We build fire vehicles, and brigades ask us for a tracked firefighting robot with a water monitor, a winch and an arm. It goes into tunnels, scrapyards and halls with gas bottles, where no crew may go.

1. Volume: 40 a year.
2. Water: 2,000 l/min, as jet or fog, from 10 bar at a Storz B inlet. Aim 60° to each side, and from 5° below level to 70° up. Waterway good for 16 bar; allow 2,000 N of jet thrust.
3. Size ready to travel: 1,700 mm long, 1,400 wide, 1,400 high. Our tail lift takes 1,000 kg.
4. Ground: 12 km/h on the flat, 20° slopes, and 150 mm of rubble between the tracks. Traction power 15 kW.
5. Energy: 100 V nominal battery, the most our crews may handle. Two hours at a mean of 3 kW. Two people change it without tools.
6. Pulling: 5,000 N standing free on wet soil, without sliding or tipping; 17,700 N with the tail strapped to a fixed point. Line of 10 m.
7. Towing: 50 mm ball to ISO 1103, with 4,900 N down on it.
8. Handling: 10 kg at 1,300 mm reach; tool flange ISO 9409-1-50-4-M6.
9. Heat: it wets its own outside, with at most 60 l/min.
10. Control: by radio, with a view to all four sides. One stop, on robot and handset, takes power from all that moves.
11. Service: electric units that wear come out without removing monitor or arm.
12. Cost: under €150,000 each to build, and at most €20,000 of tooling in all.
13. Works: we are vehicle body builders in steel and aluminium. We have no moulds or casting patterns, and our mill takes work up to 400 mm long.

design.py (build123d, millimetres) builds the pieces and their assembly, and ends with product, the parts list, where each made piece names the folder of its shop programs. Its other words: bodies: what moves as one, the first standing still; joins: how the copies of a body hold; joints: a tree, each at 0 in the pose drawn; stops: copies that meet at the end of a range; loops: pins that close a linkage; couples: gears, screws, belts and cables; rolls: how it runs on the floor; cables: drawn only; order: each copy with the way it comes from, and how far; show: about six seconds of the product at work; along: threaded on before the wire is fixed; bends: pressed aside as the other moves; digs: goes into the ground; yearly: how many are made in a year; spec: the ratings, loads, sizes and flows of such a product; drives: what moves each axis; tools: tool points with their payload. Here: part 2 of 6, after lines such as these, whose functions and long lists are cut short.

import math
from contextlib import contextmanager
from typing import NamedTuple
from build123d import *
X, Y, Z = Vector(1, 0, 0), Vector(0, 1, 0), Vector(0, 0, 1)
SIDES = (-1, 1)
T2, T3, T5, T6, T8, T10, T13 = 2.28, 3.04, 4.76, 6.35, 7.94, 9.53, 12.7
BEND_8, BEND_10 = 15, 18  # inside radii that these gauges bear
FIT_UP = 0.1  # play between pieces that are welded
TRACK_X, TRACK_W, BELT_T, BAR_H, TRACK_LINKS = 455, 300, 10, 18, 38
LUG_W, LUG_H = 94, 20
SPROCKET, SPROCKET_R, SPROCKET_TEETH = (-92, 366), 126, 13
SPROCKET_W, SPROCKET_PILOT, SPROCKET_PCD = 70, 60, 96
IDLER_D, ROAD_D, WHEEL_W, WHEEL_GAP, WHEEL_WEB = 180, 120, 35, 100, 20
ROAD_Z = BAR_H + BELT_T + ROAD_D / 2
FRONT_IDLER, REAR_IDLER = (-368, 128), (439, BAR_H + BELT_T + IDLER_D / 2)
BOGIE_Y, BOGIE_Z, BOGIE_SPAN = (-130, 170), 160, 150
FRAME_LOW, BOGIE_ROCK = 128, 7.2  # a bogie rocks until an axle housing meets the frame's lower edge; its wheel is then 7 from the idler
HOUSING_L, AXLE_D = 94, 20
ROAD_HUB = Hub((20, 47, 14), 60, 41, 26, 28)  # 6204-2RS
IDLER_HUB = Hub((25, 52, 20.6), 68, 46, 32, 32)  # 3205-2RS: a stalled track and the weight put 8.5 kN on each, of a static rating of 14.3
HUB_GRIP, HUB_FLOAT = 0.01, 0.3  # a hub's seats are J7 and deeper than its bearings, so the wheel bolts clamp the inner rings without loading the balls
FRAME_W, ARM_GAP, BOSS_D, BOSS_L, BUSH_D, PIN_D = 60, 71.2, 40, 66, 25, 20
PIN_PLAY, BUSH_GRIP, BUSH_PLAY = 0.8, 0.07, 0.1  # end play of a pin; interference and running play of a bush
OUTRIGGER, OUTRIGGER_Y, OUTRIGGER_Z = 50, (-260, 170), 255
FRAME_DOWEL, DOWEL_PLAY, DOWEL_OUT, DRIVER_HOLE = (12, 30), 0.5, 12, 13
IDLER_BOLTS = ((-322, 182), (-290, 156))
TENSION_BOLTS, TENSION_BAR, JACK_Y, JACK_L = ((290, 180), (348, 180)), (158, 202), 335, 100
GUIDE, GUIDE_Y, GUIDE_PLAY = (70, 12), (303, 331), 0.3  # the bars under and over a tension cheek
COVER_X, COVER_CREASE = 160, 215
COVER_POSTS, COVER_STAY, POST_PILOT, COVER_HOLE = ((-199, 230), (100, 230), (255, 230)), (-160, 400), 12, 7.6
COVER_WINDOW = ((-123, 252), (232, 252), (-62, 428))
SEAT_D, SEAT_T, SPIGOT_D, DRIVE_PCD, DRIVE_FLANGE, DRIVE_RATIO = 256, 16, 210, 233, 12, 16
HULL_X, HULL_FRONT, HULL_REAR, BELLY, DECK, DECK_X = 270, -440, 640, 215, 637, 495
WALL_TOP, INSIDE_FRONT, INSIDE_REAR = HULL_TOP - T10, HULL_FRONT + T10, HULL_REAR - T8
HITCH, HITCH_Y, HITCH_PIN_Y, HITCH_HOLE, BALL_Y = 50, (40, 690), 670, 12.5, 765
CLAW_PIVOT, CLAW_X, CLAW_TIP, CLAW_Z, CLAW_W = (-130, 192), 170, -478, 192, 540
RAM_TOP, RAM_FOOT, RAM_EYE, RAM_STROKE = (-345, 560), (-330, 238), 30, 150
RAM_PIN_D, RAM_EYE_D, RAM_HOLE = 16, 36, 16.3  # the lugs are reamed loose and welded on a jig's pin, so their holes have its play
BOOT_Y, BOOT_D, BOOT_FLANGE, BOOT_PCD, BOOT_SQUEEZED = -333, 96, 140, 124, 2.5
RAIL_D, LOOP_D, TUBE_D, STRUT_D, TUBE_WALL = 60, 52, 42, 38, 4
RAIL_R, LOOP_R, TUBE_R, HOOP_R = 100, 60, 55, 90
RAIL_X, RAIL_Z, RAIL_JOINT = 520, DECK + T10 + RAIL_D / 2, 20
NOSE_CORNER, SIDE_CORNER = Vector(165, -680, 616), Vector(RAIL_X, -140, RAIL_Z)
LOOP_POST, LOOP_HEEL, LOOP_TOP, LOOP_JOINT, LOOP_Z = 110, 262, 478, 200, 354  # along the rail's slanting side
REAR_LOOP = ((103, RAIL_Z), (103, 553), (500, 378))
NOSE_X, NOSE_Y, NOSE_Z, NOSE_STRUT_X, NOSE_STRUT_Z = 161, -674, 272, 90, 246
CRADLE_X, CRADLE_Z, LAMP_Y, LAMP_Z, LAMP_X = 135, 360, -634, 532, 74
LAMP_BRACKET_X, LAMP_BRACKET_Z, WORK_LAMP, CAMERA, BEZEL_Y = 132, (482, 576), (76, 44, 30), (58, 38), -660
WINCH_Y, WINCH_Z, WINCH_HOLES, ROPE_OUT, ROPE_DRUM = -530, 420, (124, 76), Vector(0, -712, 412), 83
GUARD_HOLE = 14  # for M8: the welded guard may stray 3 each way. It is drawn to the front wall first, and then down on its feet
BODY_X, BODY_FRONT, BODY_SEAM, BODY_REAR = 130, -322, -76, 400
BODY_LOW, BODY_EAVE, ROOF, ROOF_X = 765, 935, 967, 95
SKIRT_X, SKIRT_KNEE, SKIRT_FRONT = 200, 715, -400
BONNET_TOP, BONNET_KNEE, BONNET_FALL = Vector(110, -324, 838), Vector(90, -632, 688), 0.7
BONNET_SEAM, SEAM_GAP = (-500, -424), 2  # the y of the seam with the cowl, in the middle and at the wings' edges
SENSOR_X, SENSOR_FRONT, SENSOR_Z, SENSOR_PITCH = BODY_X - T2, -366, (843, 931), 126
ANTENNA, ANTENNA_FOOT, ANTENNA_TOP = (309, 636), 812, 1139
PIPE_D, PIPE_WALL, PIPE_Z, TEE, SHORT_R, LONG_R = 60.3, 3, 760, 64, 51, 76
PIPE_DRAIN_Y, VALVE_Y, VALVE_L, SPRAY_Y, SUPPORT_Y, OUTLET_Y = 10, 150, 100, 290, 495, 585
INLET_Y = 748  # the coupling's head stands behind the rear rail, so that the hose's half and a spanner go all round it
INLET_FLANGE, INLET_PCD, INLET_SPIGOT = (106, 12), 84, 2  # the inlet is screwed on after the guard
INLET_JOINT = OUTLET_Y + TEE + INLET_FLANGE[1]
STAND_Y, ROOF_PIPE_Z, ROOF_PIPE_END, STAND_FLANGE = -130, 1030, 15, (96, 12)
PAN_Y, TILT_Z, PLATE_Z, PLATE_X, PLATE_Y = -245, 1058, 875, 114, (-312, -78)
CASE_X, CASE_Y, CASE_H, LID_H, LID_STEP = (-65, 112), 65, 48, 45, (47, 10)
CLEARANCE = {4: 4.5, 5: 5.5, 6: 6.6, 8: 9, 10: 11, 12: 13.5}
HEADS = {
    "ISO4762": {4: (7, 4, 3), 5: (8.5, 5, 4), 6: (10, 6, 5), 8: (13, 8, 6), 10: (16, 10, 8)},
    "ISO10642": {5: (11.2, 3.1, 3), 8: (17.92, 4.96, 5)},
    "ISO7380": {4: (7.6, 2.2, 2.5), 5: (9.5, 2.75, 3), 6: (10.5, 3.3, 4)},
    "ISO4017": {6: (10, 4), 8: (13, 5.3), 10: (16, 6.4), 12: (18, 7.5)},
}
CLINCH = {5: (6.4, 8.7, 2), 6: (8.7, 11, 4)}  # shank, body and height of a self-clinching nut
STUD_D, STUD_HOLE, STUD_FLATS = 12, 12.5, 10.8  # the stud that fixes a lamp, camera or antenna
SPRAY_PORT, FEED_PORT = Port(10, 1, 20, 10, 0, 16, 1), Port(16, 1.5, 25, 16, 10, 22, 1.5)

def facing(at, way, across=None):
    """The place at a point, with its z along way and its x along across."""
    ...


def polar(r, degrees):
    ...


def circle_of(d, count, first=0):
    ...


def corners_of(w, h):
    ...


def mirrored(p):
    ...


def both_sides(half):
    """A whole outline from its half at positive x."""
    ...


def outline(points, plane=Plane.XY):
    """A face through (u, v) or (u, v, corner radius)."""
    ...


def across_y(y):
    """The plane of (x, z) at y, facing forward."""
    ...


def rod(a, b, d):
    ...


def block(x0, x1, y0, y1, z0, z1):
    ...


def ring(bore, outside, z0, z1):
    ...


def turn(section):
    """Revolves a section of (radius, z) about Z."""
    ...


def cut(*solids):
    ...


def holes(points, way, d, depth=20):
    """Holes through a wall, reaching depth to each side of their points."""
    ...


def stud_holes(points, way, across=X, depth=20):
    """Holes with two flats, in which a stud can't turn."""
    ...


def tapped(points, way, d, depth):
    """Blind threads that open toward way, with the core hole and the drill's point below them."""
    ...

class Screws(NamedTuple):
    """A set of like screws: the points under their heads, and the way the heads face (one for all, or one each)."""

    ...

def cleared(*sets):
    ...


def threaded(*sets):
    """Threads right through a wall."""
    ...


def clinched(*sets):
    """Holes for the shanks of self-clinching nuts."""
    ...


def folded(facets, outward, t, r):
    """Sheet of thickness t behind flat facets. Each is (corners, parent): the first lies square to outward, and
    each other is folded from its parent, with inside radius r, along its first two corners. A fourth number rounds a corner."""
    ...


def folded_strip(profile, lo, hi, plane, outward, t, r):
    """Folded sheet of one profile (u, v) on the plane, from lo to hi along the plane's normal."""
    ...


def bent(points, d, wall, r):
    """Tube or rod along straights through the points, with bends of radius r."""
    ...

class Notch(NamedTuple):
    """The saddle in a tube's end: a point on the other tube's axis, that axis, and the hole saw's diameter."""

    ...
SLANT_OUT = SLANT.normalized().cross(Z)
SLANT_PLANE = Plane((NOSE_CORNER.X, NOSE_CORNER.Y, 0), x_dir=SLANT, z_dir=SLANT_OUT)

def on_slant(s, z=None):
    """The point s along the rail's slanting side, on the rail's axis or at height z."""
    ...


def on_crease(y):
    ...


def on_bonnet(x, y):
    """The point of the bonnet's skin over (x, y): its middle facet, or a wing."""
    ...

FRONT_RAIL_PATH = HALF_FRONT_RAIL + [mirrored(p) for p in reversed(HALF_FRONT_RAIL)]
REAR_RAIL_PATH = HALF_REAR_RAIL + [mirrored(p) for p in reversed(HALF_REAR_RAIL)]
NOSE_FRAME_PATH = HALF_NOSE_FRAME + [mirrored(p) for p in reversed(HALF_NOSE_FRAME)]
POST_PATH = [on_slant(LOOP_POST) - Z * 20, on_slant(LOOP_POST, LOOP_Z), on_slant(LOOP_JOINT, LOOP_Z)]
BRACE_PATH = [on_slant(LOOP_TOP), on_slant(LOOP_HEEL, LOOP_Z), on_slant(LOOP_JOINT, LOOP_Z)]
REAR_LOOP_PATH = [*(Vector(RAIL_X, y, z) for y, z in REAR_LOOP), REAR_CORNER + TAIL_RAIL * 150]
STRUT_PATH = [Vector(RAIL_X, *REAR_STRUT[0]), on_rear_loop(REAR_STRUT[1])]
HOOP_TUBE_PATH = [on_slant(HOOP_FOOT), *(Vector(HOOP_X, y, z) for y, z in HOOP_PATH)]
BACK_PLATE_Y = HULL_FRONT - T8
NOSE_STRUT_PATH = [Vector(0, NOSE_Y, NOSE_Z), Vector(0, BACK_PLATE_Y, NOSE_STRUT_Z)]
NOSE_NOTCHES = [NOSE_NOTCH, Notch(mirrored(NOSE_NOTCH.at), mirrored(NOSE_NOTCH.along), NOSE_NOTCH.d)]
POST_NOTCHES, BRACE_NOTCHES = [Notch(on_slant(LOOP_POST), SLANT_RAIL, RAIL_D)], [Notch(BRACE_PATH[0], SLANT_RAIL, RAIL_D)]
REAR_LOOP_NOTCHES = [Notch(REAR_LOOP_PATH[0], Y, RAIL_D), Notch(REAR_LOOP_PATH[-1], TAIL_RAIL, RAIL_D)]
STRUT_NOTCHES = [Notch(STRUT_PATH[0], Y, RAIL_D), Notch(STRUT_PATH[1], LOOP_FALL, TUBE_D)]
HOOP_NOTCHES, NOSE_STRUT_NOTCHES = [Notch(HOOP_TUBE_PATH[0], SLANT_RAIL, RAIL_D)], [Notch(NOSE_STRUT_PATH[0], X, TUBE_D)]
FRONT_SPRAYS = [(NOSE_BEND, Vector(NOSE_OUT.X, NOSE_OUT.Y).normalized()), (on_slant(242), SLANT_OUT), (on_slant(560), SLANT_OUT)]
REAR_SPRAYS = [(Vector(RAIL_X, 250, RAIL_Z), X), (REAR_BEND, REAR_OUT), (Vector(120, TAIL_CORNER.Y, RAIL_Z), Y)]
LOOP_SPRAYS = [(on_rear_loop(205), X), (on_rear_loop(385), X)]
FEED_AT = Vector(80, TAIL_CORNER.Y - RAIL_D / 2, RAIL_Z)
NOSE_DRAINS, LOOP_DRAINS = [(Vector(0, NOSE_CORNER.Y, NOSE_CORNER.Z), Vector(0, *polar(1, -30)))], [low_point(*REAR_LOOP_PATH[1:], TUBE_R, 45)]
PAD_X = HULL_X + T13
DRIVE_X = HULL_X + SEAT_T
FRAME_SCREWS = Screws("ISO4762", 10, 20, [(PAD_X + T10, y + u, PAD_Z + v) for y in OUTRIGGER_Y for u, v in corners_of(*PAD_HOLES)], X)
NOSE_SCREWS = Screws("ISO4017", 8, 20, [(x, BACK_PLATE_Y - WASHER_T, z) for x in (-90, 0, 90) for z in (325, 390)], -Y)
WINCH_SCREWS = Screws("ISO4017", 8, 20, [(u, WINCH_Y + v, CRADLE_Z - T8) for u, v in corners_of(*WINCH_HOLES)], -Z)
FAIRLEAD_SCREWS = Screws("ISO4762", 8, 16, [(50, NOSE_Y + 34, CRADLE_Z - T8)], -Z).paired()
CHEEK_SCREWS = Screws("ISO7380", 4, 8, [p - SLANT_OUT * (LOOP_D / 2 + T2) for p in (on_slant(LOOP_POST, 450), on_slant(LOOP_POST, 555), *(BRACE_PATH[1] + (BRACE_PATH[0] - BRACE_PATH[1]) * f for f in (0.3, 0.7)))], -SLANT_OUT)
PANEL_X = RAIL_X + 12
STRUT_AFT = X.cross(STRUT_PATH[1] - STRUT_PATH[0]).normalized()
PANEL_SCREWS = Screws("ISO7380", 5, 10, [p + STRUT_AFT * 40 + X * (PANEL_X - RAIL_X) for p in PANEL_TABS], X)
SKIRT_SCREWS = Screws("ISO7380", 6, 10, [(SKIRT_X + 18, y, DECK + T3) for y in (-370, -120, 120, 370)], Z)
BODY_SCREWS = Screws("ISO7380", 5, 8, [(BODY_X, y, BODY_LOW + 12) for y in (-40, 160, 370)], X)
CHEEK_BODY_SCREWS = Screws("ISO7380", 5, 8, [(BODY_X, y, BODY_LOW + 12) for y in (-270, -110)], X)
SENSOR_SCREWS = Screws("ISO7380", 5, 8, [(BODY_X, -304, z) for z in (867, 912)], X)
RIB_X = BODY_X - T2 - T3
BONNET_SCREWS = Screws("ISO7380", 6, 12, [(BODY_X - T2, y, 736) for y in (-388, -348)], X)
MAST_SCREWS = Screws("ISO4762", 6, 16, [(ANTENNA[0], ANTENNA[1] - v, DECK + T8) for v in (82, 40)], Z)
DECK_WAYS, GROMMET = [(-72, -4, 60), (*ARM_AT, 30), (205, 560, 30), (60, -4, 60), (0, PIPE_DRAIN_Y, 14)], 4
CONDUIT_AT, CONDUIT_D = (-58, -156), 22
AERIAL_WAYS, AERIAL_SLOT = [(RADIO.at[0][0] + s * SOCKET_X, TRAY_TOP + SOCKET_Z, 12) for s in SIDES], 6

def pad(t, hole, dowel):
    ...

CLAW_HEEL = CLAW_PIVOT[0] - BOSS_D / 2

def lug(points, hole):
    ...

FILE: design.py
def make_ram_lug():
    back = INSIDE_FRONT - RAM_TOP[0]
    return lug([(back, -120), (back + 20, -120, 8), (-45, -55, 20), (22, -22, 16), (22, 22, 16), (back + 20, 55, 8), (back, 55)], RAM_HOLE)


def make_claw_eye():
    down = CLAW_Z + T13 - RAM_FOOT[1]
    return lug([(-30, down), (30, down), (20, 21, 17), (-20, 21, 17)], RAM_HOLE)


def make_claw_blade():
    teeth = [p for x in range(30, CLAW_W // 2, 70) for p in ((x - 16, CLAW_TIP + 22), (x - 6, CLAW_TIP), (x + 28, CLAW_TIP), (x + 38, CLAW_TIP + 22))]
    fork = BOSS_L / 2 - 2
    heel = [(CLAW_W / 2, CLAW_TIP + 22), (CLAW_W / 2, CLAW_HEEL - 110, 20), (CLAW_X + 60, CLAW_HEEL - 22, 10), (CLAW_X + fork, CLAW_HEEL - 22), (CLAW_X + fork, CLAW_HEEL), (CLAW_X - fork, CLAW_HEEL), (CLAW_X - fork, CLAW_HEEL - 22), (60, CLAW_HEEL - 60, 30)]
    with BuildPart() as blade:
        extrude(outline(both_sides(teeth[:-1] + heel), Plane.XY.offset(CLAW_Z)), T13)
    return blade.part


RAM_L = math.dist(RAM_TOP, RAM_FOOT)


def make_ram_case():
    """The cylinder hangs from its eye at the origin."""
    with BuildPart() as case:
        add([rod((-RAM_EYE / 2, 0, 0), (RAM_EYE / 2, 0, 0), RAM_EYE_D), block(-RAM_EYE / 2, RAM_EYE / 2, -17, 17, -54, 0)])
        with BuildSketch(Plane.XY.offset(-75)):
            with Locations((35, 0)):
                SlotOverall(134, 64)
        extrude(amount=-45)
        add([rod((0, 0, -52), (0, 0, 45 - RAM_L), 50), rod((70, 0, -120), (70, 0, -230), 58)])
        cut(rod((0, 0, -60), (0, 0, -RAM_L), 28.1))
        holes([(0, 0, 0)], X, RAM_PIN_D + 0.1)
    return case.part


def make_ram_rod():
    with BuildPart() as ram:
        add([rod((0, 0, -60.5), (0, 0, -RAM_L), 28), rod((-RAM_EYE / 2, 0, -RAM_L), (RAM_EYE / 2, 0, -RAM_L), RAM_EYE_D)])
        holes([(0, 0, -RAM_L)], X, RAM_PIN_D + 0.1)
    return ram.part


def make_cylinder_boot():
    """Shuts the floor round the cylinder; its flange of 3 is squeezed to 2.5."""
    r = BOOT_D / 2
    with BuildPart() as boot:
        turn([(r, 0), (BOOT_FLANGE / 2, 0), (BOOT_FLANGE / 2, 3), (r + 2, 3), (r + 2, 46), (28, 68), (28, 84), (25, 84), (25, 67), (r, 45)])
        holes(circle_of(BOOT_PCD, 4, 45), Z, CLEARANCE[5], 4)
    return boot.part


def make_boot_ring():
    with BuildPart() as clamp:
        with BuildSketch():
            Circle(BOOT_FLANGE / 2)
            Circle(BOOT_D / 2 + 3, mode=Mode.SUBTRACT)
        extrude(amount=T3)
        holes(circle_of(BOOT_PCD, 4, 45), Z, CLEARANCE[5])
    return clamp.part


def pin_section(d, grip, groove, clip):
    """A headed pin with a circlip's groove; the grip lies evenly about z = 0."""
    r, z = d / 2 - 0.02, (grip + PIN_PLAY) / 2
    return [(0, z + 5), (r + 3.5, z + 5), (r + 4, z + 4.5), (r + 4, z), (r, z), (r, -z), (groove / 2, -z), (groove / 2, -z - clip), (r, -z - clip), (r, -z - 4), (r - 1, -z - 5), (0, -z - 5)]


PIVOT_GRIP, RAM_GRIP = ARM_GAP + 2 * T8, RAM_EYE + 1.2 + 2 * T8
PIVOT_PIN_SECTION = pin_section(PIN_D, PIVOT_GRIP, 19, 1.5)
RAM_PIN_SECTION = pin_section(RAM_PIN_D, RAM_GRIP, 15.2, 1.1)


def turned(section):
    with BuildPart() as piece:
        turn(section)
    return piece.part


def make_pivot_pin():
    return turned(PIVOT_PIN_SECTION)


def make_ram_pin():
    return turned(RAM_PIN_SECTION)


def make_hitch_pin():
    """ISO 7379 shoulder screw. With its wing nut the ball comes off by hand, and frees the battery's way."""
    with BuildPart() as pin:
        turn([(0, 9), (9, 9), (9, 0), (5.99, 0), (5.99, -HITCH), (3.85, -HITCH), (3.85, -HITCH - 2), (5, -HITCH - 2), (5, -HITCH - 16), (0, -HITCH - 16)])
        hexagon(6, 4, 9, Mode.SUBTRACT)
    return pin.part


def make_circlip(groove, outside, t):
    with BuildPart() as clip:
        turn(ring(groove, outside, -t, 0))
        cut(block(0, outside, -groove / 12, groove / 12, -t, 0))
    return clip.part


# ---------------------------------------------------------------- running gear


def bored_tube(bore, outside, length, spare=0):
    """spare: what is left on the bore's wall, to be bored after welding."""
    r, big, z = bore / 2, outside / 2, length / 2
    return [(r - spare, 0.5 + spare - z), (r + 0.5, -z), (big - 0.5, -z), (big, 0.5 - z), (big, z - 0.5), (big - 0.5, z), (r + 0.5, z), (r - spare, z - 0.5 - spare)]


BEARING_OUT, WHEEL_FACE, AXLE_THREAD = HOUSING_L / 2, WHEEL_GAP / 2 + WHEEL_WEB, 22


def bearing_in(hub):
    """Its inner face from the middle, where the axle's shoulder stops it."""
    return BEARING_OUT - hub.bearing[2]


def bearing_seat(hub):
    """Its diameter in the housing, and its floor from the middle."""
    return hub.bearing[1] - HUB_GRIP, bearing_in(hub) - HUB_FLOAT


def housing_section(hub, spare=0):
    (d, floor), big = bearing_seat(hub), hub.outside / 2
    end = [(hub.bore / 2, floor), (d / 2 - spare, floor), (d / 2 - spare, BEARING_OUT - 0.5 - spare), (d / 2 + 0.5, BEARING_OUT), (big - 0.5, BEARING_OUT), (big, BEARING_OUT - 0.5)]
    return end + [(r, -z) for r, z in reversed(end)]


def axle_section(hub):
    """A journal that is thicker than the wheel's seat ends 1 inside its bearing, so that the wheel clamps the ring."""
    floor, journal, seat = bearing_in(hub), hub.bearing[0] / 2 + 0.005, AXLE_D / 2 - 0.02
    down = [(journal, BEARING_OUT - 2), (journal - 0.5, BEARING_OUT - 1), (seat, BEARING_OUT - 1)] if hub.bearing[0] > AXLE_D else [(journal, BEARING_OUT - 1), (seat, BEARING_OUT)]
    end = [(hub.shoulder / 2, floor), (journal, floor), *down, (seat, WHEEL_FACE - 2), (AXLE_D / 2 - 1, WHEEL_FACE - 1), (0, WHEEL_FACE - 1)]
    return end + [(r, -z) for r, z in reversed(end)]


BUSH_IN, BUSH_OUT = (PIN_D + BUSH_PLAY) / 2, (BUSH_D + BUSH_GRIP) / 2
BUSH_SECTION = [(BUSH_IN, -24), (BUSH_OUT - 0.4, -24), (BUSH_OUT, -23), (BUSH_OUT, 0), (18, 0), (18, 2), (BUSH_IN + 0.5, 2), (BUSH_IN, 1.5)]


def make_pivot_boss():
    return turned(bored_tube(BUSH_D, BOSS_D, BOSS_L))


def make_pivot_bush():
    return turned(BUSH_SECTION)


def make_axle_housing(hub):
    return turned(housing_section(hub))


def make_axle(hub):
    with BuildPart() as axle:
        turn(axle_section(hub))
        for s in SIDES:
            tapped([(0, 0, s * (WHEEL_FACE - 1))], Z * s, 12, AXLE_THREAD)
    return axle.part


def wheel_section(d, hub):
    """Dished outward; the hub's boss bears on the bearing's inner ring, at z = 0."""
    r, inner = d / 2, WHEEL_GAP / 2 - BEARING_OUT
    web, outer = inner + WHEEL_WEB, inner + WHEEL_W
    return [(AXLE_D / 2, 0.5), (AXLE_D / 2 + 0.5, 0), (hub.boss / 2, 0), (hub.boss / 2, inner), (r - 2, inner), (r, inner + 2), (r, outer - 2), (r - 2, outer), (r - 7, outer), (r - 10, web), (AXLE_D / 2, web)]


ROAD_SECTION, IDLER_SECTION = wheel_section(ROAD_D, ROAD_HUB), wheel_section(IDLER_D, IDLER_HUB)
SPOKES, ROAD_HOLES, IDLER_WINDOW = 6, (68, 24), [(16, 0, 7), (75, -32, 7), (75, 32, 7)]


def make_road_wheel():
    with BuildPart() as wheel:
        turn(ROAD_SECTION)
        holes(circle_of(ROAD_HOLES[0], SPOKES), Z, ROAD_HOLES[1], WHEEL_W)
    return wheel.part


def make_idler_wheel():
    with BuildPart() as wheel:
        turn(IDLER_SECTION)
        extrude([Rot(0, 0, 360 * k / SPOKES) * outline(IDLER_WINDOW) for k in range(SPOKES)], WHEEL_W, mode=Mode.SUBTRACT)
    return wheel.part


def make_frame_plate():
    """One of the two cheeks of a track frame: a saddle for the front idler, holes for a straight driver to the hull's pads, and a notch for a spanner on the jack screw."""
    (y, z), (low, high) = FRONT_IDLER, TENSION_BAR
    under, over = low - GUIDE[1] - 6, high + GUIDE[1] + 6
    edge = [(y + 6, z + 84, 10), (y + 6, z - 48, 3), (-325, z - 48, 10), (-278, FRAME_LOW, 20), (262, FRAME_LOW, 10), (274, under, 10), (JACK_Y, under, 6), (JACK_Y, 90, 4), (382, 90, 8), (382, high, 15), (370, over, 10)]
    edge += [(205, 294, 20), (110, 294, 30), (-30, 222, 40), (-150, 222, 40), (-222, 294, 12), (-292, 294, 10)]
    with BuildPart() as plate:
        extrude(outline(edge, Plane.YZ), T10 / 2, both=True)
        with BuildSketch(Plane.YZ):
            with Locations(*((y, OUTRIGGER_Z) for y in OUTRIGGER_Y)):
                RectangleRounded(OUTRIGGER + 3 * FIT_UP, OUTRIGGER + 3 * FIT_UP, 7)
            with Locations((10, 176)):
                SlotOverall(170, 44)
        extrude(amount=T10, both=True, mode=Mode.SUBTRACT)
        holes([(0, *FRONT_IDLER)], X, IDLER_HUB.outside + 3 * FIT_UP)
        holes([(0, y, BOGIE_Z) for y in BOGIE_Y], X, BOSS_D + 3 * FIT_UP)
        holes([(0, *p) for p in COVER_POSTS], X, POST_PILOT)
        holes([(0, *p) for p in (*TENSION_BOLTS, *IDLER_BOLTS)], X, 10)
        holes([(0, y, z) for _, y, z in FRAME_SCREWS.points], X, DRIVER_HOLE)
    return plate.part


OUTRIGGER_L = TRACK_X + FRAME_W / 2 + 8 - PAD_X - T10


def make_outrigger():
    with BuildPart() as tube:
        with BuildSketch(Plane.YZ):
            RectangleRounded(OUTRIGGER, OUTRIGGER, 8)
            RectangleRounded(OUTRIGGER - 10, OUTRIGGER - 10, 3, mode=Mode.SUBTRACT)
        extrude(amount=OUTRIGGER_L / 2, both=True)
    return tube.part


def make_outrigger_flange():
    """Its five holes are drilled after welding, through one jig plate for both flanges of a frame."""
    return pad(T10, CLEARANCE[10], FRAME_DOWEL[0] + DOWEL_PLAY)


def make_bogie_arm():
    """Sits on its axle housings by two saddles, and so stays 32 above the track's lugs."""
    y, z = BOGIE_SPAN / 2, ROAD_Z - BOGIE_Z
    with BuildPart() as arm:
        extrude(outline(both_sides([(14, z + 20, 10), (33, z - 8, 4), (y + 42, z - 8, 4), (y + 42, z + 24, 20), (20, 26, 18)]), Plane.YZ), T8 / 2, both=True)
        holes([(0, s * y, z) for s in SIDES], X, ROAD_HUB.outside + 3 * FIT_UP)
        holes([(0, 0, 0)], X, PIN_D)
    return arm.part


def make_idler_cheek():
    """Two carry the front idler's housing, as a weldment that is small enough to be bored on the mill."""
    y, z = FRONT_IDLER
    with BuildPart() as cheek:
        extrude(outline([(y - 46, z + 26, 25), (y - 46, z - 46, 34), (y + 34, z - 46, 25), (y + 106, z + 24, 14), (y + 48, z + 82, 14)], Plane.YZ), T8 / 2, both=True)
        holes([(0, y, z)], X, IDLER_HUB.outside + 3 * FIT_UP)
        holes([(0, *p) for p in IDLER_BOLTS], X, CLEARANCE[10])
    return cheek.part


def make_tension_cheek():
    """Slotted: the rear idler goes 20 forward to let the track on, and 12 back to tighten it."""
    (y, z), (low, high), front = REAR_IDLER, TENSION_BAR, TENSION_BOLTS[0][0] - 30
    with BuildPart() as cheek:
        extrude(outline([(front, low, 8), (y - 66, low, 12), (y - 44, z - 46, 20), (y + 46, z - 46, 34), (y + 46, z + 34, 28), (y - 36, high, 30), (front, high, 8)], Plane.YZ), T8 / 2, both=True)
        with BuildSketch(Plane.YZ):
            with Locations(*((u + 4, v) for u, v in TENSION_BOLTS)):
                SlotOverall(32 + CLEARANCE[10], CLEARANCE[10])
        extrude(amount=T8, both=True, mode=Mode.SUBTRACT)
        holes([(0, y, z)], X, IDLER_HUB.outside + 3 * FIT_UP)
    return cheek.part


def make_guide_bar():
    """Two lead each tension cheek and take the idler's weight off its bolts; each is welded along its far edge."""
    with BuildPart() as bar:
        with BuildSketch(Plane.YZ):
            RectangleRounded(*GUIDE, 3)
        extrude(amount=T8 / 2, both=True)
    return bar.part


def make_jack_block():
    with BuildPart() as nut:
        add(block(T10 + FIT_UP - FRAME_W / 2, FRAME_W / 2 - T10 - FIT_UP, JACK_Y, JACK_Y + T13, REAR_IDLER[1] - 22, REAR_IDLER[1] + 22))
        holes([(0, JACK_Y, REAR_IDLER[1])], Y, 12)
    return nut.part


def make_sprocket_plate():
    pocket = [(SPROCKET_R + 2, -20), (SPROCKET_R + 2, 20), (SPROCKET_R - LUG_H - 4, 10.5, 5), (SPROCKET_R - LUG_H - 4, -10.5, 5)]
    with BuildPart() as plate:
        with BuildSketch():
            Circle(SPROCKET_R)
            Circle(SPROCKET_PILOT / 2 + 0.15, mode=Mode.SUBTRACT)
            with PolarLocations(SPROCKET_PCD / 2, 8, 22.5):
                Circle(CLEARANCE[10] / 2, mode=Mode.SUBTRACT)
        extrude(amount=T13)
        extrude([Rot(0, 0, 360 * k / SPROCKET_TEETH) * outline(pocket) for k in range(SPROCKET_TEETH)], T13, mode=Mode.SUBTRACT)
    return plate.part


HUB_L = SPROCKET_W - 2 * T13
HUB_SECTION = [(SPROCKET_PILOT / 2 + 0.5, 0), (61, 0), (62, 1), (62, HUB_L - 1), (61, HUB_L), (SPROCKET_PILOT / 2, HUB_L), (SPROCKET_PILOT / 2, HUB_L + 11), (SPROCKET_PILOT / 2 - 1, HUB_L + 12), (22, HUB_L + 12), (22, 10), (SPROCKET_PILOT / 2, 10), (SPROCKET_PILOT / 2, 0.5)]


def make_sprocket_hub():
    with BuildPart() as hub:
        turn(HUB_SECTION)
        holes(circle_of(SPROCKET_PCD, 8, 22.5), Z, CLEARANCE[10], SPROCKET_W)
    return hub.part


def belt_path(out):
    """The track's loop in the YZ plane, that far outside the wheels; it starts over the sprocket's top."""
    wheels = [(Vector(SPROCKET), SPROCKET_R), (Vector(FRONT_IDLER), IDLER_D / 2), (Vector(BOGIE_Y[0] - BOGIE_SPAN / 2, ROAD_Z), ROAD_D / 2), (Vector(REAR_IDLER), IDLER_D / 2)]
    spans = list(zip(wheels, wheels[1:] + wheels[:1]))
    normals = [90] + [math.degrees(math.atan2((b - a).Y, (b - a).X) - math.acos((r - q) / (b - a).length)) % 360 for (a, r), (b, q) in spans] + [90]
    at = lambda k, angle: wheels[k % 4][0] + Vector(polar(wheels[k % 4][1] + out, angle))
    edges = []
    for k, (a, b) in enumerate(zip(normals, normals[1:])):
        edges.append(Edge.make_three_point_arc(at(k, a), at(k, a + (b - a) % 360 / 2), at(k, b)))
        if k < 4:
            edges.append(Edge.make_line(at(k, b), at(k + 1, b)))
    return [Plane.YZ * e for e in edges]


def make_track():
    """Endless rubber track; its bars stand high at the edges and in the middle by turns."""
    w, low = TRACK_W / 2, BELT_T / 2 + 7
    high = BELT_T / 2 + BAR_H
    edge_bar = both_sides([(w, 0), (w, low), (w - 12, high), (w - 85, high), (w - 95, low)])
    middle_bar = both_sides([(w, 0), (w, low - 2), (w - 50, low - 2), (w - 62, high), (30, high), (22, high - 4)])
    lug = [(-15, 0), (-15, -BELT_T / 2), (-8, -BELT_T / 2 - LUG_H), (8, -BELT_T / 2 - LUG_H), (15, -BELT_T / 2), (15, 0)]
    bars = [Solid.extrude(outline(b, across_y(8)), -Y * 16) for b in (edge_bar, middle_bar)]
    tooth = Solid.extrude(outline(lug, Plane.YZ.offset(-LUG_W / 2)), X * LUG_W)
    path, links = belt_path(BELT_T / 2), []
    for k in range(TRACK_LINKS):
        run, edges = k * sum(e.length for e in path) / TRACK_LINKS, iter(path)
        while run > (edge := next(edges)).length:
            run -= edge.length
        place = facing(edge @ (run / edge.length), (edge % (run / edge.length)).cross(X), X)
        links += [place * bars[k % 2], place * tooth]
    with BuildPart() as track:
        extrude(Face(Wire(belt_path(BELT_T)), [Wire(belt_path(0))]), w, both=True)
        add(links)
    return track.part


def make_track_cover(side):
    """A flat middle with a lower and a front facet, and a lip along the rear edge. What folds in over the belt stays 15 inside its line."""
    at = lambda y, z, drop=0, *r: (side * (COVER_X - drop), y, z, *r)
    knee, tail, brow, peak = (-263, COVER_CREASE), (372, COVER_CREASE), (-172, 443), (-55, 468)
    below = lambda y, z, *r: at(y, z, 0.22 * (COVER_CREASE - z), *r)
    ahead = lambda y, z, *r: at(y, z, 0.2 * (Vector(brow) - Vector(knee)).normalized().cross(Vector(y, z) - Vector(knee)).Z, *r)
    along = lambda a, b, f, drop=0: at(*(u + (v - u) * f for u, v in zip(a, b)), drop)
    facets = [
        ([at(*knee), at(*tail), at(*peak), at(-118, 496, 0, 55), at(*brow)], None),
        ([along(knee, tail, 0.003), at(*tail), below(430, 160, 40), below(325, 84, 60), below(-318, 76, 30), below(-376, 139)], 0),
        ([at(*brow), along(knee, brow, 0.008), ahead(-378, 141), ahead(-402, 196, 30)], 0),
        ([along(tail, peak, f, drop) for f, drop in ((0.04, 0), (0.98, 0), (0.96, 22), (0.06, 22))], 0),
    ]
    with BuildPart() as cover:
        add(folded(facets, X * side, T3, 4))
        extrude(outline([(*p, 3) for p in COVER_WINDOW], Plane.YZ), COVER_X, both=True, mode=Mode.SUBTRACT)
        with Locations(*(facing(at(*p), X * side) for p in (*COVER_POSTS, COVER_STAY))):
            CounterSinkHole(COVER_HOLE / 2, HEADS["ISO10642"][5][0] / 2, 2 * T3, 90)
    return cover.part


def make_cover_inset():
    """Lies behind the cover's window, and makes its sunken triangle."""
    (a, b, c) = COVER_WINDOW
    with BuildPart() as inset:
        extrude(outline([(a[0] - 11, a[1] - 8, 5), (b[0] + 28, b[1] - 8, 3), (c[0] - 4, c[1] + 12, 5)], Plane.YZ), T2 / 2, both=True)
    return inset.part


POST_L, POST_THREAD = COVER_X - T3 - FRAME_W / 2, 12
POST_SECTION = [(0, -6), (POST_PILOT / 2 - 0.7, -6), (POST_PILOT / 2 - 0.2, -5.5), (POST_PILOT / 2 - 0.2, 0), (10, 0), (10, POST_L), (0, POST_L)]


def make_cover_post():
    with BuildPart() as post:
        turn(POST_SECTION)
        tapped([(0, 0, POST_L)], Z, 5, POST_THREAD)
    return post.part


def make_cover_stay():
    """Reaches out from the frame, and up past the sprocket to the cover's top screw."""
    x, foot, top = COVER_X - T3, COVER_CREASE - 10, COVER_STAY[1]
    with BuildPart() as stay:
        add(folded_strip([(FRAME_W / 2, foot), (x, foot), (x, top + 12)], -24, 24, Plane.XZ, -Z, T8, BEND_8))
        holes([(x, 0, top)], X, 5)
    return stay.part


# The traction drive is one bought unit, with z outward from its seat
OUTPUT_Z = TRACK_X - SPROCKET_W / 2 - DRIVE_X
OUTPUT_BEARING = (70, 100, 20)  # 32914 taper rollers, back to back: the track's 8 kN puts 30 kN at most on one, of a static rating over 100


def make_reducer_case():
    seat = OUTPUT_BEARING[1] / 2
    with BuildPart() as case:
        turn([(30, -21), (SPIGOT_D / 2 - 1, -21), (SPIGOT_D / 2 - 0.02, -20), (SPIGOT_D / 2 - 0.02, 0), (SEAT_D / 2, 0), (SEAT_D / 2, DRIVE_FLANGE), (88, DRIVE_FLANGE, 5), (88, 70), (76, 80), (76, 112), (seat, 112), (seat, 66), (74, 66), (74, -9), (30, -9)])
        with Locations((0, 0, DRIVE_FLANGE)), PolarLocations(DRIVE_PCD / 2, 8, 22.5):
            CounterSinkHole(CLEARANCE[8] / 2, HEADS["ISO10642"][8][0] / 2, DRIVE_FLANGE, 90)
    return case.part


def make_reducer_bearing():
    return turned(ring(*OUTPUT_BEARING[:2], 0, OUTPUT_BEARING[2]))


def make_reducer_output():
    """Output flange, carriers and planets of both stages."""
    with BuildPart() as output:
        turn([(0, 56), (66, 56), (66, 64), (35, 64), (35, 113), (65, 113), (65, OUTPUT_Z), (SPROCKET_PILOT / 2 - 0.02, OUTPUT_Z), (SPROCKET_PILOT / 2 - 0.02, OUTPUT_Z + 19), (SPROCKET_PILOT / 2 - 1, OUTPUT_Z + 20), (0, OUTPUT_Z + 20)])
        for u, v in circle_of(92, 3):
            add([rod((u, v, -6), (u, v, 56), 16), rod((u, v, -6), (u, v, 16), 55), rod((u, v, 24), (u, v, 53), 55)])
        holes([(u, v, OUTPUT_Z) for u, v in circle_of(SPROCKET_PCD, 8, 22.5)], Z, 10, 21)
    return output.part


def make_motor_case():
    """Its leads are potted in, and are plugged at the inverter, behind the side hatch."""
    with BuildPart() as case:
        turn([(78, -21), (102, -21), (102, -33), (82, -33), (82, -211), (26, -211), (26, -199), (78, -199)])
        with Locations(*((0, 0, z) for z in range(-190, -110, 14))):
            Cylinder(92, 5)
            Cylinder(78, 5, mode=Mode.SUBTRACT)
        add(block(80, 98, -26, 26, -125, -70))
    return case.part


def make_motor_stator():
    return turned([(50, -170), (56, -170), (56, -192, 6), (74, -192, 6), (74, -170), (78, -170), (78, -60), (74, -60), (74, -38, 6), (56, -38, 6), (56, -60), (50, -60)])


def make_motor_rotor():
    return turned([(0, -270), (12.5, -270), (12.5, -195), (18, -195), (18, -170), (49, -170), (49, -60), (18, -60), (18, 16), (0, 16)])


def make_motor_bearing():
    return turned(ring(25.1, 52, -211, -199))


def make_motor_brake():
    return turned([(12.7, -211), (72, -211), (72, -224), (69, -224), (69, -228), (72, -228), (72, -252), (12.7, -252)])


def make_motor_resolver():
    return turned([(12.7, -252), (40, -252), (40, -276, 4), (0, -276), (0, -271), (12.7, -271)])


# ---------------------------------------------------------------- guard


def on_side(side, path, notches):
    """A guard tube's path and saddles on that side."""
    flip = (lambda p: p) if side > 0 else mirrored
    return [flip(p) for p in path], [Notch(flip(n.at), flip(n.along), n.d) for n in notches]


def spray_spots(sprays, d, sides=SIDES):
    return [(p + w * d / 2, w) if s > 0 else (mirrored(p + w * d / 2), mirrored(w)) for s in sides for p, w in sprays]


def guard_tube(path, notches, d, r, taps=(), ports=()):
    """taps and ports: (point on the skin, way out, diameter) of tapped and plain holes through one wall."""
    with BuildPart() as tube:
        add(bent(path, d, TUBE_WALL, r))
        for notch in notches:
            cut(notch.solid())
        for p, way, size in (*taps, *ports):
            cut(rod(p + way, p - way * (TUBE_WALL + 6), size))
    return tube.part


def cheek_taps(side, which):
    return [(p - w * T2, w, CHEEK_SCREWS.d) for p, w in CHEEK_SCREWS.flipped(side).spots()[which]]


FRONT_RAIL_PORTS = [(p, w, SPRAY_PORT.hole) for p, w in spray_spots(FRONT_SPRAYS, RAIL_D) + spray_spots(NOSE_DRAINS, RAIL_D, [1])]
REAR_RAIL_PORTS = [*((p, w, SPRAY_PORT.hole) for p, w in spray_spots(REAR_SPRAYS, RAIL_D)), (FEED_AT, -Y, FEED_PORT.hole)]
REAR_RAIL_PORTS += [(Vector(s * RAIL_X, REAR_LOOP[0][0], RAIL_Z - RAIL_D / 2), -Z, 20) for s in SIDES]  # into the rear loops


def loop_ports(side):
    return [(p, w, SPRAY_PORT.hole) for p, w in spray_spots(LOOP_SPRAYS + LOOP_DRAINS, TUBE_D, [side])]


def make_front_rail():
    return guard_tube(FRONT_RAIL_PATH, [], RAIL_D, RAIL_R, ports=FRONT_RAIL_PORTS)


def make_rear_rail():
    return guard_tube(REAR_RAIL_PATH, [], RAIL_D, RAIL_R, ports=REAR_RAIL_PORTS)


def make_nose_frame():
    return guard_tube(NOSE_FRAME_PATH, NOSE_NOTCHES, TUBE_D, TUBE_R)


def make_loop_post(side):
    """Post and brace are bent apart and butt-welded, as their bends lie close together."""
    return guard_tube(*on_side(side, POST_PATH, POST_NOTCHES), LOOP_D, LOOP_R, cheek_taps(side, slice(2)))


def make_loop_brace(side):
    return guard_tube(*on_side(side, BRACE_PATH, BRACE_NOTCHES), LOOP_D, LOOP_R, cheek_taps(side, slice(2, 4)))

def make_rear_loop(side):
    return guard_tube(*on_side(side, REAR_LOOP_PATH, REAR_LOOP_NOTCHES), TUBE_D, TUBE_R, ports=loop_ports(side))


def make_hoop(side):
    return guard_tube(*on_side(side, HOOP_TUBE_PATH, HOOP_NOTCHES), TUBE_D, HOOP_R)


def in_middle(path, notches):
    """A tube that is the same on both sides, moved to x = 0."""
    shift = X * path[0].X
    return [p - shift for p in path], [n._replace(at=n.at - shift) for n in notches]


def make_rear_strut():
    return guard_tube(*in_middle(STRUT_PATH, STRUT_NOTCHES), STRUT_D, 0)


def make_nose_strut():
    a, b = NOSE_STRUT_PATH
    with BuildPart() as strut:
        add(guard_tube([a, b + (b - a) * 0.1], NOSE_STRUT_NOTCHES, STRUT_D, 0))
        split(bisect_by=across_y(BACK_PLATE_Y))
    return strut.part


def make_rail_foot():
    """Its hole lies toward -x, its other end under the rail."""
    with BuildPart() as foot:
        with BuildSketch():
            with Locations((2, 0)):
                RectangleRounded(76, 44, 8)
        extrude(amount=T10)
        holes([(-18, 0, 0)], Z, GUARD_HOLE)
    return foot.part


def make_hoop_foot():
    with BuildPart() as foot:
        with BuildSketch():
            with Locations((16, 0)):
                RectangleRounded(90, 50, 12)
        extrude(amount=T10)
        holes([(40, 0, 0)], Z, GUARD_HOLE)
        holes([(0, 0, 0)], Z, 11)  # vents the hoop
    return foot.part


def make_panel_tab():
    """Its x runs aft from the strut's axis."""
    root = math.sqrt((STRUT_D / 2) ** 2 - (PANEL_X - RAIL_X - T3 - T6) ** 2)
    with BuildPart() as tab:
        extrude(outline([(root, -14), (52, -14, 6), (52, 14, 6), (root, 14)]), T6 / 2, both=True)
        holes([(40, 0, 0)], Z, 5)
    return tab.part


def make_nose_plate():
    x, face = NOSE_X - TUBE_D / 2 - FIT_UP, across_y(NOSE_Y + T5 / 2)
    with BuildPart() as plate:
        extrude(outline(both_sides([(x, NOSE_Z + TUBE_D / 2 + FIT_UP, TUBE_R - TUBE_D / 2), (x, NOSE_CORNER.Z - RAIL_D / 2 + FIT_UP)]), face), T5)
        extrude(outline(both_sides([(45, 487, 60), (122, 504, 10), (122, 562, 8), (60, 560, 30), (24, 570, 20)]), face), T5, mode=Mode.SUBTRACT)
        extrude(outline(both_sides([(100, 363, 8), (100, 470, 8)]), face), T5, mode=Mode.SUBTRACT)
    return plate.part


def make_back_plate():
    """Bolts the nose to the hull's front wall."""
    with BuildPart() as plate:
        extrude(outline(both_sides([(150, 220, 10), (150, 385, 10), (115, 415, 10)]), across_y(HULL_FRONT)), T8)
        holes(NOSE_SCREWS.points, Y, GUARD_HOLE)
    return plate.part


def make_winch_cradle():
    front, rear = NOSE_Y + T5 / 2, BACK_PLATE_Y
    top = [(x, y, CRADLE_Z) for x, y in both_sides([(CRADLE_X, front), (CRADLE_X, rear)])]
    gussets = [([(s * CRADLE_X, front, CRADLE_Z), (s * CRADLE_X, rear, CRADLE_Z), (s * CRADLE_X, rear, CRADLE_Z - 85), (s * CRADLE_X, front, CRADLE_Z - 45)], 0) for s in SIDES]
    with BuildPart() as cradle:
        add(folded([(top, None), *gussets], Z, T8, BEND_8))
        cleared(WINCH_SCREWS, FAIRLEAD_SCREWS)
    return cradle.part


def make_lamp_bracket():
    x, front = LAMP_BRACKET_X, NOSE_Y + T5 / 2
    with BuildPart() as bracket:
        add(folded_strip([(-x, front), (-x, LAMP_Y + T3), (x, LAMP_Y + T3), (x, front)], *LAMP_BRACKET_Z, Plane.XY, -X, T3, 4))
        stud_holes([(x, LAMP_Y, LAMP_Z) for x in (-LAMP_X, 0, LAMP_X)], Y)
    return bracket.part


def make_lamp_bezel():
    """Fills the nose's window round the lamps and the camera, with a row of ribs along its foot."""
    (w, h, _), x, (low, high) = WORK_LAMP, LAMP_BRACKET_X - T3 - FIT_UP, LAMP_BRACKET_Z
    with BuildPart() as bezel:
        extrude(outline(both_sides([(x, low), (x, high)]), across_y(BEZEL_Y)), -T2)
        with BuildSketch(across_y(BEZEL_Y)):
            with Locations((0, LAMP_Z)):
                Circle(CAMERA[0] / 2 + 3)
                with GridLocations(2 * LAMP_X, 0, 2, 1):
                    RectangleRounded(w + 1, h + 1, 3)
            with Locations((-LAMP_X, LAMP_Z - h / 2 - 14), (LAMP_X, LAMP_Z - h / 2 - 14)), GridLocations((w - 4) / 4, 0, 5, 1):
                SlotOverall(18, 5, rotation=90)
        extrude(amount=-T2, mode=Mode.SUBTRACT)
    return bezel.part


def make_cheek_panel(side):
    under_rail = lambda s: (s, on_slant(s).Z - 22)
    edge = [(24, 313, 12), (176, 313, 20), (LOOP_HEEL + 9, 345, 30), (LOOP_TOP - 9, on_slant(LOOP_TOP).Z - 36, 5), (*under_rail(LOOP_TOP - 31), 5), (*under_rail(24), 5)]
    with BuildPart() as panel:
        extrude(outline(edge, SLANT_PLANE.offset(-LOOP_D / 2)), T2, dir=-SLANT_OUT)
        cleared(CHEEK_SCREWS)
        if side < 0:
            mirror(about=Plane.YZ, mode=Mode.REPLACE)
    return panel.part


def make_rear_panel(side):
    """Fills the rear loop behind its strut; its upper part folds round the guard's corner, and ends in a step."""
    top, fold = RAIL_Z - RAIL_D / 2 + 1, 442
    aft = lambda f, *r: (side * PANEL_X, *tuple(STRUT_PATH[0] + (STRUT_PATH[1] - STRUT_PATH[0]) * f + STRUT_AFT * 19)[1:], *r)
    flat = [(side * PANEL_X, fold, top), (side * PANEL_X, fold, 470), (side * PANEL_X, 410, 441, 6), aft(0.9, 4), (side * PANEL_X, 388, top)]
    wing = [Vector(side * PANEL_X, fold, z) + Vector(*polar(run, 90 + side * 14)) for z, run in ((top, 0), (497, 0), (490, 56), (top, 66))]
    with BuildPart() as panel:
        add(folded([(flat, None), (wing, 0)], X * side, T3, 4))
        cleared(PANEL_SCREWS.flipped(side))
    return panel.part


def socket_section(port):
    r = port.hole / 2 - FIT_UP
    return [(port.d / 2, -port.length), (r - 0.5, -port.length), (r, 0.5 - port.length), (r, -0.5), (r - 0.5, 0), (port.d / 2, 0)]


def make_weld_socket(port):
    """Gives a fitting a full thread and a flat seat in a thin tube."""
    return turned(socket_section(port))


def make_sealing_washer(port):
    return turned(ring(port.d + 0.2, port.washer, 0, port.seal))


SPRAY_L, SPRAY_H, SPRAY_FLATS, SPRAY_BORE, SPRAY_TIP, SPRAY_VEE = 12, 7, 19, 1.85, 5.3, (2.72, 60)  # the vee's depth and angle
SPRAY_SECTION = [(0, SPRAY_H), (9, SPRAY_H), (11, SPRAY_H - 2), (11, 0), (4.3, 0), (4.3, -1.5), (SPRAY_PORT.d / 2, -1.5), (SPRAY_PORT.d / 2, 0.8 - SPRAY_L), (SPRAY_PORT.d / 2 - 0.8, -SPRAY_L), (2.5, -SPRAY_L), (2.5, 1), (SPRAY_BORE / 2, 1.9), (SPRAY_BORE / 2, SPRAY_TIP - 0.3 * SPRAY_BORE), (0, SPRAY_TIP)]


def make_spray_nozzle():
    """A vee cut through the point of the blind bore opens an eye of 1.3 mm2, which throws a flat fan: 2.6 l/min at 10 bar. All take 41, and 52 at 16 bar."""
    depth, angle = SPRAY_VEE
    half = depth * math.tan(math.radians(angle / 2))
    with BuildPart() as nozzle:
        turn(SPRAY_SECTION)
        extrude(outline([(0, SPRAY_H - depth), (half, SPRAY_H), (-half, SPRAY_H)], Plane.YZ), 12, both=True, mode=Mode.SUBTRACT)
        cut(*(block(-12, 12, s * SPRAY_FLATS / 2, s * 12, 2, SPRAY_H) for s in SIDES))
    return nozzle.part


def make_drain_valve():
    with BuildPart() as valve:
        turn([(2.5, -SPRAY_L), (SPRAY_PORT.d / 2, -SPRAY_L), (SPRAY_PORT.d / 2, 0), (8, 0), (8, 2), (0, 2), (0, 0), (2.5, 0)])
        hexagon(13, 2, 9)
        holes([(0, 0, 9)], Z, 4, 5)
    return valve.part


# ---------------------------------------------------------------- winch, a bought unit; x is the drum's axis


def make_winch_case():
    foot = CRADLE_Z - WINCH_Z
    with BuildPart() as case:
        for s in SIDES:
            extrude(outline([(-52, foot), (52, foot), (52, 52, 30), (-52, 52, 30)], Plane.YZ.offset(s * WINCH_HOLES[0] / 2)), 12, both=True)
        add([rod((-74, 0, 0), (-130, 0, 0), 96), rod((-130, 0, 0), (-150, 0, 0), 44), rod((74, 0, 0), (190, 0, 0), 80), block(100, 170, -25, 25, 35, 62)])
        add([rod((-60, 0, 0), (60, 0, 0), 24), *(rod((-60, s * 38, 38), (60, s * 38, 38), 10) for s in SIDES)])
        tapped([(u, v, foot) for u, v in corners_of(*WINCH_HOLES)], -Z, 8, 16)
    return case.part


def make_winch_drum():
    """With its rope wound on."""
    return turned([(12.1, -49.8), (47, -49.8), (47, -45), (ROPE_DRUM / 2, -45), (ROPE_DRUM / 2, 45), (47, 45), (47, 49.8), (12.1, 49.8)])


def make_fairlead_frame():
    with BuildPart() as frame:
        add([block(-92, 92, NOSE_Y + 3, NOSE_Y + 9, CRADLE_Z, 462), block(-70, 70, NOSE_Y + 3, NOSE_Y + 48, CRADLE_Z, CRADLE_Z + 12)])
        add([block(s * 44, s * 70, NOSE_Y - 28, NOSE_Y + 3, z, z + 5) for s in SIDES for z in (370, 445)])
        cut(block(-44, 44, NOSE_Y, NOSE_Y + 10, 398, 426))
        holes([(x, y, CRADLE_Z) for x, y, _ in FAIRLEAD_SCREWS.points], Z, 8)
    return frame.part


def make_fairlead_rollers():
    with BuildPart() as rollers:
        add([rod((s * 57, NOSE_Y - 16, 375), (s * 57, NOSE_Y - 16, 445), 19) for s in SIDES])
        add([rod((-52, NOSE_Y - 14, z), (52, NOSE_Y - 14, z), 17) for z in (ROPE_OUT.Z - 13, ROPE_OUT.Z + 19)])
    return rollers.part


def make_hook():
    """Hangs from the origin."""
    spine = [Vector(x, 0, z) for x, z in ((0, -18), (-16, -42), (-16, -84), (32, -84), (32, -48))]
    with BuildPart() as hook:
        with Locations(facing((0, 0, -10), Y)):
            Torus(10, 4.5)
        add(bent(spine, 20, 0, 22))
        add(rod((2, 0, -26), (28, 0, -54), 4))
    return hook.part


# ---------------------------------------------------------------- upper body


def make_skirt(side):
    x = BODY_X - T2
    profile = [(side * u, z) for u, z in ((x, BODY_LOW + 24), (x, SKIRT_KNEE), (SKIRT_X, DECK + T3), (SKIRT_X + 30, DECK + T3))]
    with BuildPart() as skirt:
        add(folded_strip(profile, -BODY_REAR, -SKIRT_FRONT, Plane.XZ, X * side, T3, 4))
        extrude(outline([(SKIRT_FRONT, BODY_LOW + 6), (SKIRT_FRONT + 36, BODY_LOW + 24), (SKIRT_FRONT, BODY_LOW + 24)], Plane.YZ), BODY_X, both=True, mode=Mode.SUBTRACT)
        cleared(SKIRT_SCREWS.flipped(side), BONNET_SCREWS.flipped(side))
        clinched(BODY_SCREWS.flipped(side), CHEEK_BODY_SCREWS.flipped(side))
    return skirt.part


BODY_PROFILE = [(BODY_X, BODY_LOW), (BODY_X, BODY_EAVE), (ROOF_X, ROOF)]


def make_upper_housing():
    with BuildPart() as housing:
        add(folded_strip(both_sides(BODY_PROFILE), -BODY_REAR, -BODY_SEAM - 1, Plane.XZ, X, T2, 4))
        cleared(BODY_SCREWS.paired())
    return housing.part


STOP_AT, KEY_AT, FLASHER_AT = (-32, 918), (32, 918), (78, 870)


def make_housing_end():
    edge = [(PIPE_D / 2 + 6, DECK + 2), (SKIRT_X - 4, DECK + 2), (BODY_X, SKIRT_KNEE), *BODY_PROFILE[1:]]
    with BuildPart() as end:
        extrude(outline(both_sides(edge), across_y(BODY_REAR)), -T2)
        extrude(outline(both_sides([(PIPE_D / 2 + 6, DECK), (PIPE_D / 2 + 6, PIPE_Z + PIPE_D / 2 + 46, 30)]), across_y(BODY_REAR)), -T2, mode=Mode.SUBTRACT)
        stud_holes([(s * FLASHER_AT[0], BODY_REAR, FLASHER_AT[1]) for s in SIDES], Y)
        holes([(x, BODY_REAR, z) for x, z in (STOP_AT, KEY_AT)], Y, 22.5)
        for x, z, d in AERIAL_WAYS:  # the antennas' plugs pass the holes; the slots let the housing lift off their leads
            holes([(x, BODY_REAR, z)], Y, d + GROMMET)
            cut(block(x - AERIAL_SLOT / 2, x + AERIAL_SLOT / 2, BODY_REAR, BODY_REAR + T2, DECK, z))
    return end.part


def make_roof_cheek(side):
    """The housing's front, open over the monitor's gear; on the left it is cut down for the pan motor."""
    notch, at = PAN_Y + CASE_Y + 3, lambda x, y, z: (side * x, y, z)
    start = BODY_FRONT if side < 0 else notch
    top = [at(BODY_X, BODY_FRONT, BODY_EAVE)] if side < 0 else [at(BODY_X, BODY_FRONT, BODY_EAVE - 6), at(BODY_X, notch, BODY_EAVE - 6), at(BODY_X, notch, BODY_EAVE)]
    wall = [at(BODY_X, BODY_SEAM, BODY_EAVE), at(BODY_X, BODY_SEAM, BODY_LOW), at(BODY_X, SKIRT_FRONT, BODY_LOW), at(BODY_X, SKIRT_FRONT, 778), at(BODY_X, BODY_FRONT, 818), *top]
    front = start + (22 if side < 0 else 0)
    slope = [at(BODY_X, BODY_SEAM, BODY_EAVE), at(BODY_X, start, BODY_EAVE), at(ROOF_X, front, ROOF), at(ROOF_X, BODY_SEAM, ROOF)]
    strip = [at(-CASE_X[0] + 3, front, ROOF), at(-CASE_X[0] + 3, notch, ROOF)] if side < 0 else []
    roof = [at(ROOF_X, BODY_SEAM, ROOF), at(ROOF_X, front, ROOF), *strip, at(35, notch, ROOF), at(35, BODY_SEAM, ROOF)]
    with BuildPart() as cheek:
        add(folded([(wall, None), (slope, 0), (roof, 1)], X * side, T2, 4))
        cleared(CHEEK_BODY_SCREWS.flipped(side), SENSOR_SCREWS.flipped(side))
        if side < 0:
            holes([(*CONDUIT_AT, ROOF)], Z, CONDUIT_D + 1 + GROMMET)
    return cheek.part


BROW_SCREWS = Screws("ISO7380", 5, 8, [(110, BODY_FRONT - 22, SENSOR_Z[1] + T2)], Z).paired()


def make_brow():
    z = SENSOR_Z[1] + T2
    flat = [(x, y, z) for x, y in both_sides([(BODY_X - 6, BODY_FRONT - 32), (BODY_X - 6, BODY_FRONT - T2 - 1)])]
    upstand = [(x, BODY_FRONT - T2 - 1, h) for x, h in ((-BODY_X + 6, z), (BODY_X - 6, z), (BODY_X - 10, z + 20), (-BODY_X + 10, z + 20))]
    with BuildPart() as brow:
        add(folded([(flat, None), (upstand, 0)], Z, T2, 3))
        cleared(BROW_SCREWS)
    return brow.part


SENSOR, SENSOR_DEPTH, SENSOR_MID, SENSOR_BEND = (62, 72), 24, sum(SENSOR_Z) / 2, 6


def make_sensor_housing():
    """Front and sides; the sides reach back inside the roof's cheeks."""
    with BuildPart() as housing:
        add(folded_strip(both_sides([(SENSOR_X, -292), (SENSOR_X, SENSOR_FRONT)]), SENSOR_Z[0] + T3, SENSOR_Z[1] - T3, Plane.XY, X, T3, SENSOR_BEND))
        with BuildSketch(across_y(SENSOR_FRONT)):
            with Locations((0, SENSOR_MID)), GridLocations(SENSOR_PITCH, 0, 2, 1):
                RectangleRounded(SENSOR[0] + 1, SENSOR[1] + 1, 3)
        extrude(amount=-T3, mode=Mode.SUBTRACT)
        threaded(SENSOR_SCREWS.paired())
    return housing.part


def make_sensor_lid():
    """One shuts the housing above and takes the brow's screws; one below, where the same holes drain it. Their bowed edges frame the sensors."""
    with BuildPart() as lid:
        extrude(outline(both_sides([(40, SENSOR_FRONT - 8, 300), (SENSOR_X, SENSOR_FRONT - 2, SENSOR_BEND), (SENSOR_X, BODY_FRONT - 4)])), T3)
        holes([(p.X, p.Y) for p in BROW_SCREWS.points], Z, BROW_SCREWS.d)
    return lid.part


def make_sensor_plate():
    """Carries the sensors behind their windows."""
    seat = SENSOR_FRONT + SENSOR_DEPTH
    with BuildPart() as plate:
        extrude(outline(both_sides([(100, SENSOR_Z[0] + T3), (100, SENSOR_Z[1] - T3)]), across_y(seat)), -T3)
        stud_holes([(s * SENSOR_PITCH / 2, seat, SENSOR_MID) for s in SIDES], Y)
    return plate.part


def winged(front, rear, edge):
    """The facets of a middle between two y, and of the wings that reach from its creases to an edge of (x, y)."""
    a, b = on_crease(front), on_crease(rear)
    return [([b, a, mirrored(a), mirrored(b)], None), *(([on_bonnet(s * x, y) for x, y in ((a.X, a.Y), (b.X, b.Y), *edge)], 0) for s in SIDES)]


def make_cowl():
    """Between the sensors and the bonnet's seam."""
    with BuildPart() as cowl:
        add(folded(winged(BONNET_SEAM[0] + SEAM_GAP, BONNET_TOP.Y, ((126, BONNET_TOP.Y), (141, -400), (141, BONNET_SEAM[1] + 2 * SEAM_GAP))), Z, T2, 4))
    return cowl.part


def make_bonnet():
    """Yellow all over; a middle facet, a nose lip and two wings."""
    middle, *wings = winged(BONNET_KNEE.Y, BONNET_SEAM[0], ((141, BONNET_SEAM[1]), (175, -436), (268, -458), (184, -588), (112, -672)))
    lip = [BONNET_KNEE - X, mirrored(BONNET_KNEE) + X, Vector(-110, -672, 652), Vector(110, -672, 652)]
    with BuildPart() as bonnet:
        add(folded([middle, (lip, 0), *wings], Z, T2, 4))
    return bonnet.part


def make_bonnet_rib():
    """Welded under the wings of bonnet and cowl, and screwed inside the skirt."""
    up = (on_bonnet(RIB_X + 1, -400) - on_bonnet(RIB_X, -400)).cross(BONNET_TOP - BONNET_KNEE).normalized()
    under = lambda y, drop=0, *r: (y, on_bonnet(RIB_X, y).Z - T2 / up.Z - drop, *r)
    with BuildPart() as rib:
        extrude(outline([under(-336), under(-600), under(-600, 16, 5), under(-520, 26, 20), (-410, 720, 20), (-336, 720, 6)], Plane.YZ), T5 / 2, both=True)
        holes([(0, y, z) for _, y, z in BONNET_SCREWS.points], X, CLINCH[6][0])
    return rib.part


def make_antenna_mast():
    """A channel that opens forward, over the antenna's lead; the origin lies under the antenna."""
    head = ANTENNA_FOOT - DECK
    with BuildPart() as mast:
        add(folded_strip([(-96, 0), (34, 0), (34, head), (-24, head)], -19, 19, Plane.YZ, -Z, T8, BEND_8))
        holes([(x - ANTENNA[0], y - ANTENNA[1], 0) for x, y, _ in MAST_SCREWS.points], Z, CLEARANCE[6])
        holes([(0, 0, head)], Z, STUD_HOLE)
    return mast.part


# ---------------------------------------------------------------- waterway

PLATE_FACING = 1  # what the mill takes off the monitor's plate after welding
PLATE_UNDER = PLATE_Z + PLATE_FACING - T13
VALVE_FRONT, VALVE_REAR = VALVE_Y - VALVE_L / 2, VALVE_Y + VALVE_L / 2
PIPE_BORE = PIPE_D - 2 * PIPE_WALL
FRONT_PIPE, REAR_PIPE = VALVE_FRONT - STAND_Y - TEE, OUTLET_Y - TEE - VALVE_REAR
INLET_PIPE = INLET_Y - INLET_JOINT - INLET_FLANGE[1]
PAN_RISER, STAND_RISER = PLATE_UNDER - PIPE_Z - SHORT_R, PLATE_UNDER - PIPE_Z - TEE
STANDPIPE, ROOF_PIPE = ROOF_PIPE_Z - SHORT_R - PLATE_Z - STAND_FLANGE[1], ROOF_PIPE_END - STAND_Y - SHORT_R


def make_pipe(length, feed=None):
    with BuildPart() as pipe:
        turn(ring(PIPE_BORE, PIPE_D, 0, length))
        if feed:
            cut(rod((0, 0, feed), (PIPE_D, 0, feed), FEED_PORT.hole))
    return pipe.part


def make_elbow(r, angle=90):
    """EN 10253 butt-weld bend; it starts along z and turns toward x."""
    with BuildPart() as elbow:
        with BuildSketch():
            Circle(PIPE_D / 2)
            Circle(PIPE_BORE / 2, mode=Mode.SUBTRACT)
        revolve(axis=Axis((r, 0, 0), Y), revolution_arc=angle)
    return elbow.part


def make_tee():
    """EN 10253 butt-weld tee; its run lies along y, its branch along z."""
    with BuildPart() as tee:
        add([rod(-Y * TEE, Y * TEE, PIPE_D + 0.6), rod((0, 0, 0), Z * TEE, PIPE_D)])
        cut(rod(-Y * TEE, Y * TEE, PIPE_BORE), rod((0, 0, 0), Z * TEE, PIPE_BORE - 0.6))
    return tee.part


def make_coupling(d, lugs):
    """Storz coupling (DIN 14302 size C, DIN 14303 size B) with a weld end at z = 0."""
    with BuildPart() as coupling:
        turn([(PIPE_BORE / 2, 0), (PIPE_D / 2, 0), (PIPE_D / 2, 12), (d / 2 - 12, 22), (d / 2, 26), (d / 2, 51), (lugs / 2 - 7, 51), (PIPE_BORE / 2, 22)])
        with Locations((0, 0, 22)), PolarLocations(d / 2 - 9, 4, 45):
            Box(16, 8, 14)
        with Locations((0, 0, 55)), PolarLocations(lugs / 2 + 3, 2):
            Box(6, 18, 8)
    return coupling.part


def make_blind_cap(d, lugs):
    """Locks on its coupling with a quarter turn, and comes with it on a chain."""
    with BuildPart() as cap:
        turn([(lugs / 2 + 7, 51), (d / 2, 51), (d / 2, 76), (d / 2 - 8, 86), (0, 86), (0, 60), (lugs / 2 + 7, 60)])
        with Locations((0, 0, 86)), PolarLocations(d / 2 - 20, 4, 45):
            Box(20, 7, 12)
    return cap.part
